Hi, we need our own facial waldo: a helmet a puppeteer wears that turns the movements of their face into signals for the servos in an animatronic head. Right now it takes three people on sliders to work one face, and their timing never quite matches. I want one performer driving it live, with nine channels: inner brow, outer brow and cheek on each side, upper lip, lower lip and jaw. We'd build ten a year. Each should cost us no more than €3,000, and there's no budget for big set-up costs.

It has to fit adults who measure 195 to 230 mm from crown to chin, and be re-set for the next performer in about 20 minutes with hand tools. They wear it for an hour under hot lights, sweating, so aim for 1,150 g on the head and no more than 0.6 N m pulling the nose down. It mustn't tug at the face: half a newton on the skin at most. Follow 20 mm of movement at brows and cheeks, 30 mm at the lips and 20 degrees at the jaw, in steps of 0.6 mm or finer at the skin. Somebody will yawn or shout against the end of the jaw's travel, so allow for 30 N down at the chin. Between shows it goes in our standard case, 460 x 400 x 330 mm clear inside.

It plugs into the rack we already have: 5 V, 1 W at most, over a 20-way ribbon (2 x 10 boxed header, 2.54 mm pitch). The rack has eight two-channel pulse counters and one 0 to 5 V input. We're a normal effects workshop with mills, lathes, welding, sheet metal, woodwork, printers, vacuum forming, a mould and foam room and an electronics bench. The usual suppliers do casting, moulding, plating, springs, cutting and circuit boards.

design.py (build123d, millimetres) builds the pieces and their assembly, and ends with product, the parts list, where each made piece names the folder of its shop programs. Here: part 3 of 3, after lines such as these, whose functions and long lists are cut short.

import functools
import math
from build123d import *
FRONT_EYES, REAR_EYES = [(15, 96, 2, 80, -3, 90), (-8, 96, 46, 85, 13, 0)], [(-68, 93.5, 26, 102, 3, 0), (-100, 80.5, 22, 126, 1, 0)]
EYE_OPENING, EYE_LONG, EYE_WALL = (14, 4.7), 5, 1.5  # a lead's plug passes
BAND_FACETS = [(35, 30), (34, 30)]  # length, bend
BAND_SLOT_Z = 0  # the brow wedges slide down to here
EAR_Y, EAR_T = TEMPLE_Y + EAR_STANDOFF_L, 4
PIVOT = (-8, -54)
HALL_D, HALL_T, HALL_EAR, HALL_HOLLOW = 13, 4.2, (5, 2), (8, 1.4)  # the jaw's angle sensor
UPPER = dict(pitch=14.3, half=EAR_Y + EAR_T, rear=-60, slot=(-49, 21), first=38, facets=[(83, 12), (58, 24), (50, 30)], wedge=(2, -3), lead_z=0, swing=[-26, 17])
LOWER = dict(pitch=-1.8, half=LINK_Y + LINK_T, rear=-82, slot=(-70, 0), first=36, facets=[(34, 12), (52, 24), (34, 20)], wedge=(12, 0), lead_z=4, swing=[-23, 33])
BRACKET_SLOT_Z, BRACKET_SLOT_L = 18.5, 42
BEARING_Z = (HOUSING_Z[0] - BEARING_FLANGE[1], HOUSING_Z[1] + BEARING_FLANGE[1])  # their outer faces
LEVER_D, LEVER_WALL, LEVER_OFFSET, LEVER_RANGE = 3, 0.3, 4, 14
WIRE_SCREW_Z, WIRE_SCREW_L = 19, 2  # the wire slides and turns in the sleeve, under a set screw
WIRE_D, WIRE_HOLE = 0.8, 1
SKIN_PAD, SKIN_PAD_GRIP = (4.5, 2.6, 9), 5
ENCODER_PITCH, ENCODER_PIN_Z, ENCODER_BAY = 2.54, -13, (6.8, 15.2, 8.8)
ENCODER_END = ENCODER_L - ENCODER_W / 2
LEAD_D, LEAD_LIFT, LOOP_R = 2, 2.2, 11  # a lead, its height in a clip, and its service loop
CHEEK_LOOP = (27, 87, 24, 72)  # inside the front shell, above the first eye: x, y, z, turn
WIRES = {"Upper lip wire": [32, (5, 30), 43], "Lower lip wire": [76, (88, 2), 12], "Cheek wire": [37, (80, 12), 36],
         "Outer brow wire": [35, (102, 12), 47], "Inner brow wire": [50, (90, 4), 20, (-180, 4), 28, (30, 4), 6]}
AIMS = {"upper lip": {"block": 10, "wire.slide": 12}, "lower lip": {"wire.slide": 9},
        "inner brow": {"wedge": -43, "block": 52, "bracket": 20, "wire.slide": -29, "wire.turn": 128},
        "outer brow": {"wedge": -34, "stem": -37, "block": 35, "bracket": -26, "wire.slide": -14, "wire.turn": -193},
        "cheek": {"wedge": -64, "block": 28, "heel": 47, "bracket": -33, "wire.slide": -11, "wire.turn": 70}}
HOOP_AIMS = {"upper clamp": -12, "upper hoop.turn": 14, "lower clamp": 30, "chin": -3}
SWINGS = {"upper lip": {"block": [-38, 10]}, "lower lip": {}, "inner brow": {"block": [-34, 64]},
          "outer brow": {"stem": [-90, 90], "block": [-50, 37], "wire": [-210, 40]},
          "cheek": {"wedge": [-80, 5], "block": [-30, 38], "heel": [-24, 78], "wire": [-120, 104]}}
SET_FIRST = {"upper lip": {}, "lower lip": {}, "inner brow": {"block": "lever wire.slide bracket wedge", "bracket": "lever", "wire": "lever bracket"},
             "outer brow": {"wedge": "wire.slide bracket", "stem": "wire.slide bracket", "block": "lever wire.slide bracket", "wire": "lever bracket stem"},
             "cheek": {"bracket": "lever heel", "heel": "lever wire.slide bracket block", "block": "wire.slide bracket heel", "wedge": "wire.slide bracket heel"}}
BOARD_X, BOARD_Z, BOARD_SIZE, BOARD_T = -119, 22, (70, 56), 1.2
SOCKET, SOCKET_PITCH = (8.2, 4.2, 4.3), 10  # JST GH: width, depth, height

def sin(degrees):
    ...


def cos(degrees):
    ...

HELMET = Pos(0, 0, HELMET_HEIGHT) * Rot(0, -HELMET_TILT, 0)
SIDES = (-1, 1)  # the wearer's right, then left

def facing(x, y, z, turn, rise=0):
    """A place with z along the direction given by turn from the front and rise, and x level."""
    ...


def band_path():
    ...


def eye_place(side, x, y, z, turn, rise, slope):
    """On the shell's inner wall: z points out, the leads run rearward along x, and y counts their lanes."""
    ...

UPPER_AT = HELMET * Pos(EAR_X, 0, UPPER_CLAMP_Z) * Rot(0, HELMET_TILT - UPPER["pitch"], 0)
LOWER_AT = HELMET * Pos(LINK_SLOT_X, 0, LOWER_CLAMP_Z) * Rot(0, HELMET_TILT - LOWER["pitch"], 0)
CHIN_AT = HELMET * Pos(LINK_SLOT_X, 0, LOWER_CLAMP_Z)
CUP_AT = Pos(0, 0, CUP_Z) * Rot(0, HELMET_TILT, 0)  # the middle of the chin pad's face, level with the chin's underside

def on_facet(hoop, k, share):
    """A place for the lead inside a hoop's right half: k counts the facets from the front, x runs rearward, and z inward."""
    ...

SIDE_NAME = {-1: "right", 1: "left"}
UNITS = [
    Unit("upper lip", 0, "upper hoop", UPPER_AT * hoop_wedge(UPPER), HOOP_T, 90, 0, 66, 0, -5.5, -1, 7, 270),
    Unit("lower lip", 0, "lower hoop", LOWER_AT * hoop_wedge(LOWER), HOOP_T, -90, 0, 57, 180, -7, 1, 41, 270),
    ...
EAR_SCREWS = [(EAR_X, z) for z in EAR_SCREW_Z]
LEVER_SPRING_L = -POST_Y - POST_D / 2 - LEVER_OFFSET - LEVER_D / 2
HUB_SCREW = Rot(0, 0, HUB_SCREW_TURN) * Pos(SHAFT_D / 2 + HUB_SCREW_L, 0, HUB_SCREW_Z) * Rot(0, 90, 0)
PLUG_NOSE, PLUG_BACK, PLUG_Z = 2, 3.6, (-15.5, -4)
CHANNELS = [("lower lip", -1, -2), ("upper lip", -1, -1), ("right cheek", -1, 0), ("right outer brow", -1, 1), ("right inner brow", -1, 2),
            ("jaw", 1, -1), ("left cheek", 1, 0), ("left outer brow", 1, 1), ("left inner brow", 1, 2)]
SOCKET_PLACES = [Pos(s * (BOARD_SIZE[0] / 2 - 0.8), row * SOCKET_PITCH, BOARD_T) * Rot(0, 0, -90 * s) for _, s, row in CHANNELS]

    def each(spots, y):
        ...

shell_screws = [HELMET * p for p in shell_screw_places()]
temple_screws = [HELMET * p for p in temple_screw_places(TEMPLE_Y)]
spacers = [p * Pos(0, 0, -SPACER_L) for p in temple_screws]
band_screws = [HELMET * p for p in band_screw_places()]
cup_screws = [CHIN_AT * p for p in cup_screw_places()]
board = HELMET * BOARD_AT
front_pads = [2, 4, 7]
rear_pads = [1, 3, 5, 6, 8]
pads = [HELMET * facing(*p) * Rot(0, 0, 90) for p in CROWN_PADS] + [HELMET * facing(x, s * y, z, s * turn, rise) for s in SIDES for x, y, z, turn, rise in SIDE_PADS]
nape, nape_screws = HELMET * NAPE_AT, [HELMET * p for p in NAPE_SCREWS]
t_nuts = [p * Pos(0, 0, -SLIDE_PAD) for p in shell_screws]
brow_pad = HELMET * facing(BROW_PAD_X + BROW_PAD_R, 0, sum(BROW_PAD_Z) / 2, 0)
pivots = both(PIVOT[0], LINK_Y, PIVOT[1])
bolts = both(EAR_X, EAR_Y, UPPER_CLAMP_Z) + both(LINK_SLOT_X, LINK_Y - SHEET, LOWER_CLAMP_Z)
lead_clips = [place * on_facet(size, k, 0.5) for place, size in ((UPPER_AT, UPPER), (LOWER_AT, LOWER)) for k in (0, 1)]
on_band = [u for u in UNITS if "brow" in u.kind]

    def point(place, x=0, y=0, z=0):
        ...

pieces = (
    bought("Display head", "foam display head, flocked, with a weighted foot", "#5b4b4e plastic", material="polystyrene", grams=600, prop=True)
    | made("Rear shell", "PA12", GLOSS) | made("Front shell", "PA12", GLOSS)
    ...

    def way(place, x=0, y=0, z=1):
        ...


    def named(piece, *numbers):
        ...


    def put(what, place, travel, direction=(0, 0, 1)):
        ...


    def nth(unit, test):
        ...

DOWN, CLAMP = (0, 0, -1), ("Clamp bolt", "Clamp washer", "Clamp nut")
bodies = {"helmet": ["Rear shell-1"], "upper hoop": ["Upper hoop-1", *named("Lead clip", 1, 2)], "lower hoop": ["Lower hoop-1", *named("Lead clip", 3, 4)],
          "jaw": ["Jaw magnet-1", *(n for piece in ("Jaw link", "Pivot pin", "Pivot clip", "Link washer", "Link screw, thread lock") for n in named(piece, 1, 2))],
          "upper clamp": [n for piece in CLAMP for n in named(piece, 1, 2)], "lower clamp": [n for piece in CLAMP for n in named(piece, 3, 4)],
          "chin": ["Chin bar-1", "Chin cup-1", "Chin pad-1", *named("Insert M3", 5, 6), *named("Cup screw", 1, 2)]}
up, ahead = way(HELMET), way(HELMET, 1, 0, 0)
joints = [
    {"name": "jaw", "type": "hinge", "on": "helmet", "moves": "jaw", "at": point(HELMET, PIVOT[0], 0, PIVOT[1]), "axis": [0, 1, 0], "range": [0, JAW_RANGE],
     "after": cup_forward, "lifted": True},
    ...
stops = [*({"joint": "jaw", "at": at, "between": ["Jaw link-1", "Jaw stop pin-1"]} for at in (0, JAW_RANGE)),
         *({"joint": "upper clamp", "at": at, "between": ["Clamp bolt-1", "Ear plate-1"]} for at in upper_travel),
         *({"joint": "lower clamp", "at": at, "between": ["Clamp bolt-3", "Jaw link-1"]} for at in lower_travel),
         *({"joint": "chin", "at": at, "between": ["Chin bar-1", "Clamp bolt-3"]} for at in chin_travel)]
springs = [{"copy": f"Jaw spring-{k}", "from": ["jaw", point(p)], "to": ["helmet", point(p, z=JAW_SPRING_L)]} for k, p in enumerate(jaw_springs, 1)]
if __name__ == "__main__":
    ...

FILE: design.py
    joins = [*([n, "Front shell-1", "press"] for n in named("Insert M4", *range(1, 11))),
             *([n, "Rear shell-1", "press"] for n in named("Insert M3", 1, 2, 3, 4, 7, 8)), *([n, "Chin cup-1", "press"] for n in named("Insert M3", 5, 6)),
             *([f"Liner pad-{k}", "Front shell-1" if k in front_pads else "Rear shell-1", "glue"] for k in front_pads + rear_pads),
             ["Brow pad-1", "Front shell-1", "glue"], ["Occiput pad-1", "Board cover-1", "glue"], ["Chin pad-1", "Chin cup-1", "glue"], ["Nape pad-1", "Nape band-1", "glue"],
             ["Trunk socket-1", "Junction board-1", "solder"], *([f"Lead socket-{k}", "Junction board-1", "solder"] for k in range(1, 10)),
             *([f"Lead plug-{k}", f"Lead socket-{k}", "press"] for k in range(1, 10)),
             *([f"{piece}-{k}", f"Temple plate-{k}", "press"] for piece in ("Jaw stop pin", "Jaw spring post") for k in (1, 2)),
             *([f"Pivot bush-{k}", f"Pivot housing-{k}", "press"] for k in (1, 2)),
             *([f"Ear standoff-{k}", f"Temple plate-{(k + 1) // 2}", "press"] for k in range(1, 5)),
             *([f"Lead clip-{k}", "Upper hoop-1" if k < 3 else "Lower hoop-1", "glue"] for k in range(1, 5)),
             ["Jaw magnet-1", "Pivot pin-2", "glue"],
             *([n, "Display head-1", "rests"] for n in ("Liner pad-1", "Liner pad-2", "Liner pad-4", "Liner pad-7", "Brow pad-1", "Nape pad-1"))]
    unit_groups, wedge_steps, unit_steps, carriers, aimed = [], {}, {}, {}, {}
    for k, u in enumerate(UNITS, 1):
        wire = f"{u.wire}-{nth(u, lambda v: v.wire == u.wire)}"
        lever = f"{u.arm}-{nth(u, lambda v: v.arm == u.arm)}"
        plate = {"upper lip": "Upper hoop-1", "lower lip": "Lower hoop-1", "cheek": f"Temple plate-{k - 6}"}.get(u.kind, "Brow band-1")
        shim = named("Stud shim", on_band.index(u) + 1) if u in on_band else []
        bar_screws, bar_inserts = (named(piece, *range(4 * k - 3, 4 * k + 1)) for piece in ("Bar screw", "Bar insert"))
        encoder_screws, encoder_inserts, outers, inners = (named(piece, 2 * k - 1, 2 * k) for piece in ("Encoder screw", "Encoder insert", "Bearing outer ring", "Bearing inner ring"))
        wedge, stud, wedge_screw, stem, stem_screw, block, eye_screw, washer, block_screw = (f"{piece}-{k}" for piece in (
            "Wedge", "Wedge stud", "Wedge screw", "Stem", "Stem screw", "Mount block", "Eye screw", "Block washer", "Block screw"))
        bracket, housing, spindle, wave, clip, sleeve, wire_screw, pad, bar, spring, post, case, hub, hub_screw, pins, label, plug = (f"{piece}-{k}" for piece in (
            "Sensor bracket", "Bearing housing", "Spindle", "Wave washer", "Spindle clip", "Sleeve", "Wire screw", "Skin pad", "Stop bar", "Lever spring", "Spring post",
            "Encoder", "Encoder hub", "Hub screw", "Encoder pins", "Encoder label", "Encoder plug"))
        lead_clip = f"Lead clip-{len(lead_clips) + k}"
        # part: its copies, its joint's type, place and axis, and the two copies that keep its setting
        mount = {"wedge": ([wedge, stud, *shim, wedge_screw, stem_screw], *(("slide", u.seat, up) if shim else ("hinge", u.seat, way(u.seat, z=u.way))), [wedge, plate]),
                 "stem": ([stem], "hinge", u.mouth, way(u.mouth, z=u.way), [stem_screw, stem]),
                 "block": ([block, eye_screw, block_screw], "hinge", u.eye, way(u.eye, 0, -1, 0), [block, stem]),
                 "heel": ([washer], "hinge", u.heel, way(u.heel, z=u.way), [bracket, block]),
                 "bracket": ([bracket, housing, *outers, *bar_inserts, *encoder_inserts, bar, *bar_screws, spring, post, case, pins, label, plug, *encoder_screws, lead_clip],
                             "slide", u.heel, way(u.at, -u.way, 0, 0), [bracket, block])}
        aim = {"lever": (u.name, LEVER_RANGE), **{part: (f"{u.name} {part}", value) for part, value in AIMS[u.kind].items()}}
        aimed[u.name] = dict(aim.values())
        first = {part: dict(aim[word] for word in words.split()) for part, words in SET_FIRST[u.kind].items()}
        if u.kind == "cheek":  # its wire swings past the inner brow's, which is raised first
            brow = u.name.replace("cheek", "inner brow")
            first["wire"] = {joint: aimed[brow][joint] for joint in (brow, f"{brow} bracket")}
        ranges = {"wedge": [round(BAND_SLOT_Z - (HELMET.inverse() * u.seat).position.Z, 2), 0], "wire": [-180, 180],
                  "bracket": [end * BRACKET_SLOT_L / 2 - u.way * u.slide for end in (-1, 1)], **SWINGS[u.kind]}
        carrier = u.body
        for part, (members, kind, place, axis, holds_by) in mount.items():
            if part in aim:
                name = f"{u.name} {part}"
                joints.append({"name": name, "type": kind, "on": carrier, "moves": name, "at": point(place), "axis": axis, "range": ranges[part], "holds_by": holds_by,
                               "after": first.get(part, {})})
                if kind == "slide":
                    stops += [{"joint": name, "at": at, "between": [stud, plate] if part == "wedge" else [bracket, block_screw]} for at in ranges[part]]
                carrier = name
            bodies.setdefault(carrier, []).extend(members)
        home = round(-u.bare - math.sqrt(WIRES[u.wire][1][1] * (WIRE_HOLE - WIRE_D)), 1)  # the wire's bend meets the sleeve
        carriers[u.name] = carrier
        bodies[u.name], bodies[f"{u.name} wire"] = [spindle, *inners, wave, clip, hub, hub_screw, lever, sleeve, wire_screw], [wire, pad]
        joints += [{"name": u.name, "type": "hinge", "on": carrier, "moves": u.name, "at": point(u.at, z=sum(BEARING_Z) / 2), "axis": way(u.at, z=u.hand), "range": [0, LEVER_RANGE]},
                   {"name": f"{u.name} wire", "type": "turn-slide", "on": u.name, "moves": f"{u.name} wire", "at": point(u.sleeve, z=WIRE_SCREW_Z), "axis": way(u.lever),
                    "about": way(u.lever, z=u.way), "range": {"slide": [home, u.tail], "turn": ranges["wire"]}, "holds_by": [wire_screw, wire], "comes_out": True,
                    "after": {"upper hoop.slide": 20} if u.kind == "upper lip" else first.get("wire", {})}]
        stops += [{"joint": u.name, "at": at, "between": [lever, bar]} for at in (0, LEVER_RANGE)]
        springs.append({"copy": spring, "from": [u.name, point(u.spring)], "to": [carrier, point(u.spring, z=LEVER_SPRING_L)]})
        joins += [*([n, bracket, "press"] for n in (post, *bar_inserts, *encoder_inserts)), *([n, housing, "press"] for n in outers), [inners[1], spindle, "press"],
                  [lever, spindle, "solder"], [sleeve, lever, "glue"], [pad, wire, "glue"], [label, case, "glue"], [lead_clip, bracket, "glue"], [plug, pins, "press"]]
        unit_groups += [
            {"group": f"{u.name} lever", "steps": [{"put": [spindle]}, put(lever, u.at, 6, (0, -1, 0)), put(sleeve, u.lever, 22), put(wire, u.lever, u.tail + 3),
                                                   put(wire_screw, u.wire_screw, 5), put(pad, u.pad, 8)]},
            {"group": f"{u.name} housing", "steps": [{"put": [housing]}, put([outers[1], inners[1]], u.at, 6)]},
            {"group": f"{u.name} bar", "steps": [{"put": [bar]}, put(spring, u.spring, 12)]},
            {"group": f"{u.name} unit", "steps": [
                {"put": [bracket]}, put(bar_inserts, u.at, 28), put(encoder_inserts, u.at, 8, DOWN), put(post, u.at, 28), put(lead_clip, u.clip, 6),
                put(block, u.heel, 8, DOWN), put(washer, u.heel, 50), put(block_screw, u.heel, 50), put(stem, u.eye_screw, 32), put(eye_screw, u.eye_screw, 36),
                # The spindle is pressed into the hub's bearing while the housing is open behind it, and a tube backs the inner ring.
                # The other bearing then slips over the shaft, and is pressed in by its flange.
                put(f"@{u.name} housing", u.at, 10, DOWN), put(f"@{u.name} lever", u.at, 44), put([outers[0], inners[0]], u.at, 20, DOWN),
                put(wave, u.at, 18, DOWN), put(clip, u.at, 32, (-1, 0, 0)),
                put(f"@{u.name} bar", u.at, 24), put(bar_screws, u.at, 28), put([case, hub, pins], u.at, 18, DOWN), put(encoder_screws, u.at, 28, DOWN), put(label, u.at, 6, DOWN),
                put(hub_screw, u.encoder * HUB_SCREW, 16), put(plug, u.encoder, 8, (-1, 0, 0))]}]
        wedge_steps[k] = [*(put(n, u.seat, 6, DOWN) for n in shim), put(stud, u.seat, 12, DOWN), put(wedge, u.seat, 12), put(wedge_screw, u.cone, 8)]
        unit_steps[k] = [put(f"@{u.name} unit", u.mouth, 12), put(stem_screw, u.set_screw, 8)]

    def one_by_one(piece, places, travel, first=1, direction=(0, 0, 1)):
        return [put(f"{piece}-{k}", p, travel, direction) for k, p in enumerate(places, first)]

    def side_groups(k):
        p = pivots[k - 1]
        magnet, sensor = ([put("Jaw magnet-1", p, 6)], [put("Jaw sensor-1", p, 8)]) if k == 2 else ([], [])
        screws = named("Sensor screw, thread lock" if sensor else "Housing screw, thread lock", 1, 2)
        return [{"group": f"link {k}", "steps": [{"put": [f"Jaw link-{k}"]}, put(f"Pivot pin-{k}", p, 6), *magnet, put(f"Link washer-{k}", p, 6, DOWN), put(f"Link screw, thread lock-{k}", p, 10, DOWN)]},
                {"group": f"pivot {k}", "steps": [{"put": [f"Pivot housing-{k}"]}, put(f"Pivot bush-{k}", p, 12, DOWN), put(f"@link {k}", p, 16, DOWN), put(f"Pivot clip-{k}", p, 16, (-1, 0, 0))]},
                {"group": f"side {k}", "steps": [
                    {"put": [f"Temple plate-{k}"]}, put(named("Ear standoff", 2 * k - 1, 2 * k), p, 14, DOWN), put([f"Jaw stop pin-{k}", f"Jaw spring post-{k}"], p, 20),
                    put(f"Grommet-{k}", p, 8), *wedge_steps[6 + k], put(f"@pivot {k}", p, 24, DOWN), *sensor, put(screws, p, 14),
                    put(f"Jaw spring-{k}", p, 12, DOWN), put(f"Post screw, thread lock-{k}", p, 10, DOWN)]}]

    # A lever's spring is hooked once its bar is screwed down. Leads are threaded by their small plugs before the board's cover goes on
    order = [
        *unit_groups,
        {"group": "board", "steps": [{"put": ["Junction board-1"]}, put([*named("Lead socket", *range(1, 10)), "Trunk socket-1"], board, 12),
                                     *one_by_one("Lead plug", (board * p for p in SOCKET_PLACES), 6, direction=(0, 1, 0))]},
        {"group": "front", "steps": [{"put": ["Front shell-1"]}, *one_by_one("Insert M4", spacers + band_screws, 10), *one_by_one("Helmet nut", t_nuts, 10, direction=DOWN),
                                     put("Brow pad-1", brow_pad, 30, DOWN), *(put(f"Liner pad-{k}", pads[k - 1], 30, DOWN) for k in front_pads)]},
        *side_groups(1), *side_groups(2),
        {"group": "band", "steps": [{"put": ["Brow band-1"]}, *(step for k in (3, 4, 5, 6) for step in wedge_steps[k])]},
        {"group": "nape", "steps": [{"put": ["Nape band-1", "Nape dial-1"]}, put("Nape pad-1", nape, 20, DOWN)]},
        {"group": "helmet", "steps": [
            {"put": ["Rear shell-1"]}, put(named("Insert M3", 1, 2, 3, 4), board, 200), put("@board", board, 200), put("Board cover-1", board, 200),
            put(named("Board screw", 1, 2, 3, 4), board, 200), put("Occiput pad-1", board, 200), *(put(f"Liner pad-{k}", pads[k - 1], 30, DOWN) for k in rear_pads),
            *one_by_one("Insert M3", nape_screws, 10, 7), put("@nape", HELMET, 200, (1, 0, 0)), *one_by_one("Nape screw", nape_screws, 12),
            put("@front", HELMET, 200), *one_by_one("Helmet screw", shell_screws, 14), put("@band", HELMET, 60, (1, 0, 0)), *one_by_one("Band screw", band_screws, 12),
            *one_by_one("Shell spacer", spacers, 22), put("@side 1", pivots[0], 30), put("@side 2", pivots[1], 30), *one_by_one("Square washer", temple_screws, 30), *one_by_one("Temple screw", temple_screws, 36)]},
        {"group": "upper hoop", "steps": [
            {"put": ["Upper hoop-1"]}, *one_by_one("Lead clip", lead_clips[:2], 8), *wedge_steps[1], *one_by_one("Ear plate", bolts[:2], 20, direction=DOWN), *one_by_one("Clamp bolt", bolts[:2], 20, direction=DOWN),
            *one_by_one("Clamp washer", bolts[:2], 14), *one_by_one("Clamp nut", bolts[:2], 14)]},
        {"group": "lower hoop", "steps": [{"put": ["Lower hoop-1"]}, *one_by_one("Lead clip", lead_clips[2:], 8, 3), *wedge_steps[2], *unit_steps[2]]},
        {"group": "chin", "steps": [{"put": ["Chin cup-1"]}, put(named("Insert M3", 5, 6), cup_screws[0], 8), put("Chin pad-1", CHIN_AT * CUP_AT, 20),
                                    put("Chin bar-1", cup_screws[0], 50), put(named("Cup screw", 1, 2), cup_screws[0], 10)]},
        {"put": ["Display head-1"]}, {"put": ["@helmet"], "path": [[12 * u - 6 * a for u, a in zip(up, ahead)], [270 * v for v in up]]},
        *(step for k in (7, 8, 5, 6, 3, 4) for step in unit_steps[k]),
        {"put": ["@upper hoop"], "path": [[12 * v for v in ahead], [-40 * v for v in up], [260, 0, 0]]}, *one_by_one("Ear screw, thread lock", each(EAR_SCREWS, EAR_Y), 16), *unit_steps[1],
        put("@chin", CHIN_AT * CUP_AT, 160, (1, 0, 0)), put("@lower hoop", LOWER_AT, 220, (1, 0, 0)),
        *one_by_one("Clamp bolt", bolts[2:], 20, 3, DOWN), *one_by_one("Clamp washer", bolts[2:], 14, 3), *one_by_one("Clamp nut", bolts[2:], 14, 3),
    ]

    def on(body, place, *spots):
        return [(body, (place * Pos(*spot)).position) for spot in spots]

    def in_helmet(side, *spots):
        return on("helmet", HELMET, *((x, side * y, z) for x, y, z in spots))

    def from_encoder(u):
        """From the plug's side round the encoder's corner, and through the clip on the bracket's back."""
        x, y = -ENCODER_END - PLUG_BACK / 2 - 0.6, -ENCODER_BAY[1] / 2
        return (on(carriers[u.name], u.at, *((u.hand * x, y - along, z) for along, z in ((-1, -7), (2.5, -5.8))))
                + on(carriers[u.name], u.clip, *((along, 0, LEAD_LIFT + up) for along, up in ((-7.5, 1), (-3, 0), (3, 0)))))

    def behind_band(side, z, angles):
        """A loop behind the band's middle facet; it pays out when a brow unit is set on the face."""
        (x0, y0), (x1, y1) = band_path()[-3:-1]
        middle = HELMET * facing((x0 + x1) / 2, side * (y0 + y1) / 2, z, side * BAND_FACETS[0][1])
        return on("helmet", middle, *((side * LOOP_R * sin(a), LOOP_R * cos(a), -2.2 - abs(a) / 140) for a in angles))

    def along_hoop(body, place, size):
        """Through the clips, then once round a loop that pays out when the hoop is slid forward."""
        clipped = [on_facet(size, k, share) * Pos(0, 0, LEAD_LIFT) for k in (0, 1) for share in (0.15, 0.5, 0.85)]
        loop = [on_facet(size, 2, 0.3) * Pos(LOOP_R * sin(a), LOOP_R * cos(a) - size["lead_z"], LEAD_LIFT + a / 90) for a in range(0, 361, 60)]
        return [(body, (place * p).position) for p in clipped + loop]

    def in_temple(side):
        """A loop along the shell's inner wall; it pays out through the grommet when a cheek unit is set on the face."""
        x, y, z, turn = CHEEK_LOOP
        return on("helmet", HELMET * facing(x, side * y, z, side * turn), *((side * LOOP_R * cos(a), LOOP_R * sin(a), -a / 120) for a in range(0, 361, 60)))

    def through(side, eye, lane):
        return on("helmet", HELMET * eye_place(side, *eye), *((x, side * lane * EYE_OPENING[0] / 5.4, -EYE_OPENING[1] / 2) for x in (-4, 4)))

    def to_board(channel):
        """Rearward along the wall, from eye to eye; the leads are tied to the last one."""
        k = [name for name, *_ in CHANNELS].index(channel)
        _, side, row = CHANNELS[k]
        z, x, y = BOARD_Z + row * SOCKET_PITCH, BOARD_X + BOARD_T + SOCKET[2] / 2, BOARD_SIZE[0] / 2 + 1.7
        rising = in_temple(side) if "cheek" in channel else in_helmet(side, (16 + 2.4 * row, 90, 24))
        temple = through(side, FRONT_EYES[0], row) + rising + in_helmet(side, (11 + 2 * row, 90, 40 + 1.5 * row)) if row < 1 else []
        return (temple + through(side, FRONT_EYES[1], row) + in_helmet(side, (-21, 89, 44 + 2.5 * row), (-44, 92, 35 + 2.5 * row)) + through(side, REAR_EYES[0], row)
                + through(side, REAR_EYES[1], row) + in_helmet(side, (x + 2, y + 15, (z + BOARD_Z) / 2 + 3 * row), (x, y + 3, z), (x, y, z)))

    def lead(stations):
        spots = [p for _, p in stations]
        runs = [(b - a).normalized() for a, b in zip(spots, spots[1:])]
        ways = [runs[0], runs[0], *((a + b).normalized() for a, b in zip(runs[1:-2], runs[2:-1])), runs[-1], runs[-1]]
        return {"d": LEAD_D, "finish": "black rubber", "through": [[body, [round(v, 2) for v in p], [round(v, 3) for v in w]] for (body, p), w in zip(stations, ways)]}

    unit = {u.name: u for u in UNITS}
    routes = {
        "upper lip": from_encoder(unit["upper lip"]) + on("upper hoop", UPPER_AT, (214, -19, -4), (196, -19, -18), (184, -15, -17), (179, -18, -8)) + along_hoop("upper hoop", UPPER_AT, UPPER)
        + in_helmet(-1, (56, 104, -78), (42, 105, -62), (22, 105, -48), (8, 103, -38), (2, 97, -33), (4, 89, -30), (12, 90, -18)),
        "lower lip": from_encoder(unit["lower lip"]) + on("lower hoop", LOWER_AT, (150, -12, 6), (134, -10, 18), (124, -12, 15), (123, -22, 6)) + along_hoop("lower hoop", LOWER_AT, LOWER)
        + on("jaw", HELMET, (44, -100, -128), (30, -103, -104), (12, -103, -84), (4, -102, -68)) + in_helmet(-1, (5, 102, -48), (0, 101, -38), (-2, 96, -33), (0, 89, -31), (4, 87, -26), (9, 88, -17)),
        "jaw": in_helmet(1, (PIVOT[0] + HALL_D / 2, 112, PIVOT[1]), (1, 112, PIVOT[1]), (7, 113, -51), (8, 116, -45), (3, 118, -38), (-1, 112, -33), (-1, 98, -33), (2, 89, -31), (11, 90, -18)),
    }
    for s in SIDES:
        side = SIDE_NAME[s]
        routes[f"{side} cheek"] = from_encoder(unit[f"{side} cheek"]) + in_helmet(s, (0, 126, -28), (0, 113, -29), (0, 99, -29), (4, 91, -26.5), (14, 92, -16))
        routes[f"{side} outer brow"] = (from_encoder(unit[f"{side} outer brow"]) + in_helmet(s, (77, 110, 66), (84, 88, 71), (92, 75, 65)) + behind_band(s, 50, range(0, -361, -60))
                                        + in_helmet(s, (97, 53, 56), (92, 47, 44), (80, 51, 34), (66, 60, 35), (34, 82, 44)))
        routes[f"{side} inner brow"] = (from_encoder(unit[f"{side} inner brow"]) + in_helmet(s, (124, 20, 42), (111, 23, 38), (106, 36, 33)) + behind_band(s, 20, range(0, 301, 60))
                                        + in_helmet(s, (96, 55, 35), (86, 52, 40), (76, 53, 40), (64, 59, 39), (34, 81, 47)))
    # Supply: one rail, 5 V from the control rack through the trunk socket and a 0.5 A resettable fuse; it draws 0.16 A. There is no motor or brake; the rack has the servos' stop switch.
    # Eight encoders, 17 mA each: a four-core lead (ground, A, 5 V, B) from its plug to J1 to J5 and J7 to J9, and through the line buffers U1 and U2 to the trunk.
    # Jaw sensor, 7 mA: its lead goes to J6, and its output, 4.2 V over the jaw's range, through a filter and the amplifier U3 to the trunk, beside a ground of its own.
    # The trunk is tied to the nape skirt, and is unplugged at the performer's belt.
    cables = [lead(routes[name] + to_board(name)) for name, *_ in CHANNELS]

    def face(jaw=0, lips=(0, 0), inner=(0, 0), outer=(0, 0), cheeks=0):
        return {"jaw": jaw, "upper lip": lips[0], "lower lip": lips[1],
                **{f"{SIDE_NAME[s]} {part}": angle for s, *brow in zip(SIDES, inner, outer) for part, angle in zip(("inner brow", "outer brow", "cheek"), (*brow, cheeks))}}

    def aiming(*kinds):
        return {joint: value for u in UNITS if u.kind in kinds for joint, value in aimed[u.name].items()}

    JAW_SHOW, HALF, FULL = 12, LEVER_RANGE / 2, LEVER_RANGE
    relaxed = face(0, (HALF, HALF), (HALF, HALF), (HALF, HALF), HALF)
    show = [(face(JAW_SHOW, (FULL, FULL), (FULL, FULL), cheeks=FULL), 0.7), (face(outer=(FULL, FULL)), 0.5), (aiming("cheek"), 0.9),
            (aiming("inner brow", "outer brow"), 1), ({**aiming("upper lip"), **{joint: HOOP_AIMS[joint] for joint in ("upper clamp", "upper hoop.turn")}}, 0.6), (relaxed, 0.4),
            (face(0, (HALF, 0), (FULL, FULL), (HALF, HALF), 10), 0.5), (face(9, (10, 10), (HALF, FULL), (HALF, FULL), HALF), 0.5), (face(2, (HALF, 4), (9, 9), (12, 12), FULL), 0.4),
            (face(JAW_SHOW, (FULL, FULL), (HALF, HALF), (9, 9), 9), 0.4), (relaxed, 0.5)]
    product = {
        "name": "Facial Waldo, a helmet-mounted facial puppeteering input device",
        "yearly": 10,
        "drives": [],  # the face moves every axis: there is no motor
        "pieces": pieces, "bodies": bodies, "joins": joins, "joints": joints, "stops": stops, "springs": springs, "cables": cables, "order": order,
        "show": [{"move": pose, "seconds": seconds} for pose, seconds in show],
        # In use the pads are stuck to the skin, and move 11 mm or more each way from half travel; parked, they hang free.
        "tools": [{"on": f"Skin pad-{k}", "at": point(u.pad, z=SKIN_PAD[2] / 2), "payload_kg": 0} for k, u in enumerate(UNITS, 1)],
        "spec": {"grams": 1150, "volts": 5, "watts": 1, "loads": [{"on": "Chin pad-1", "newtons": 30, "way": [0, 0, -1]}]},
    }
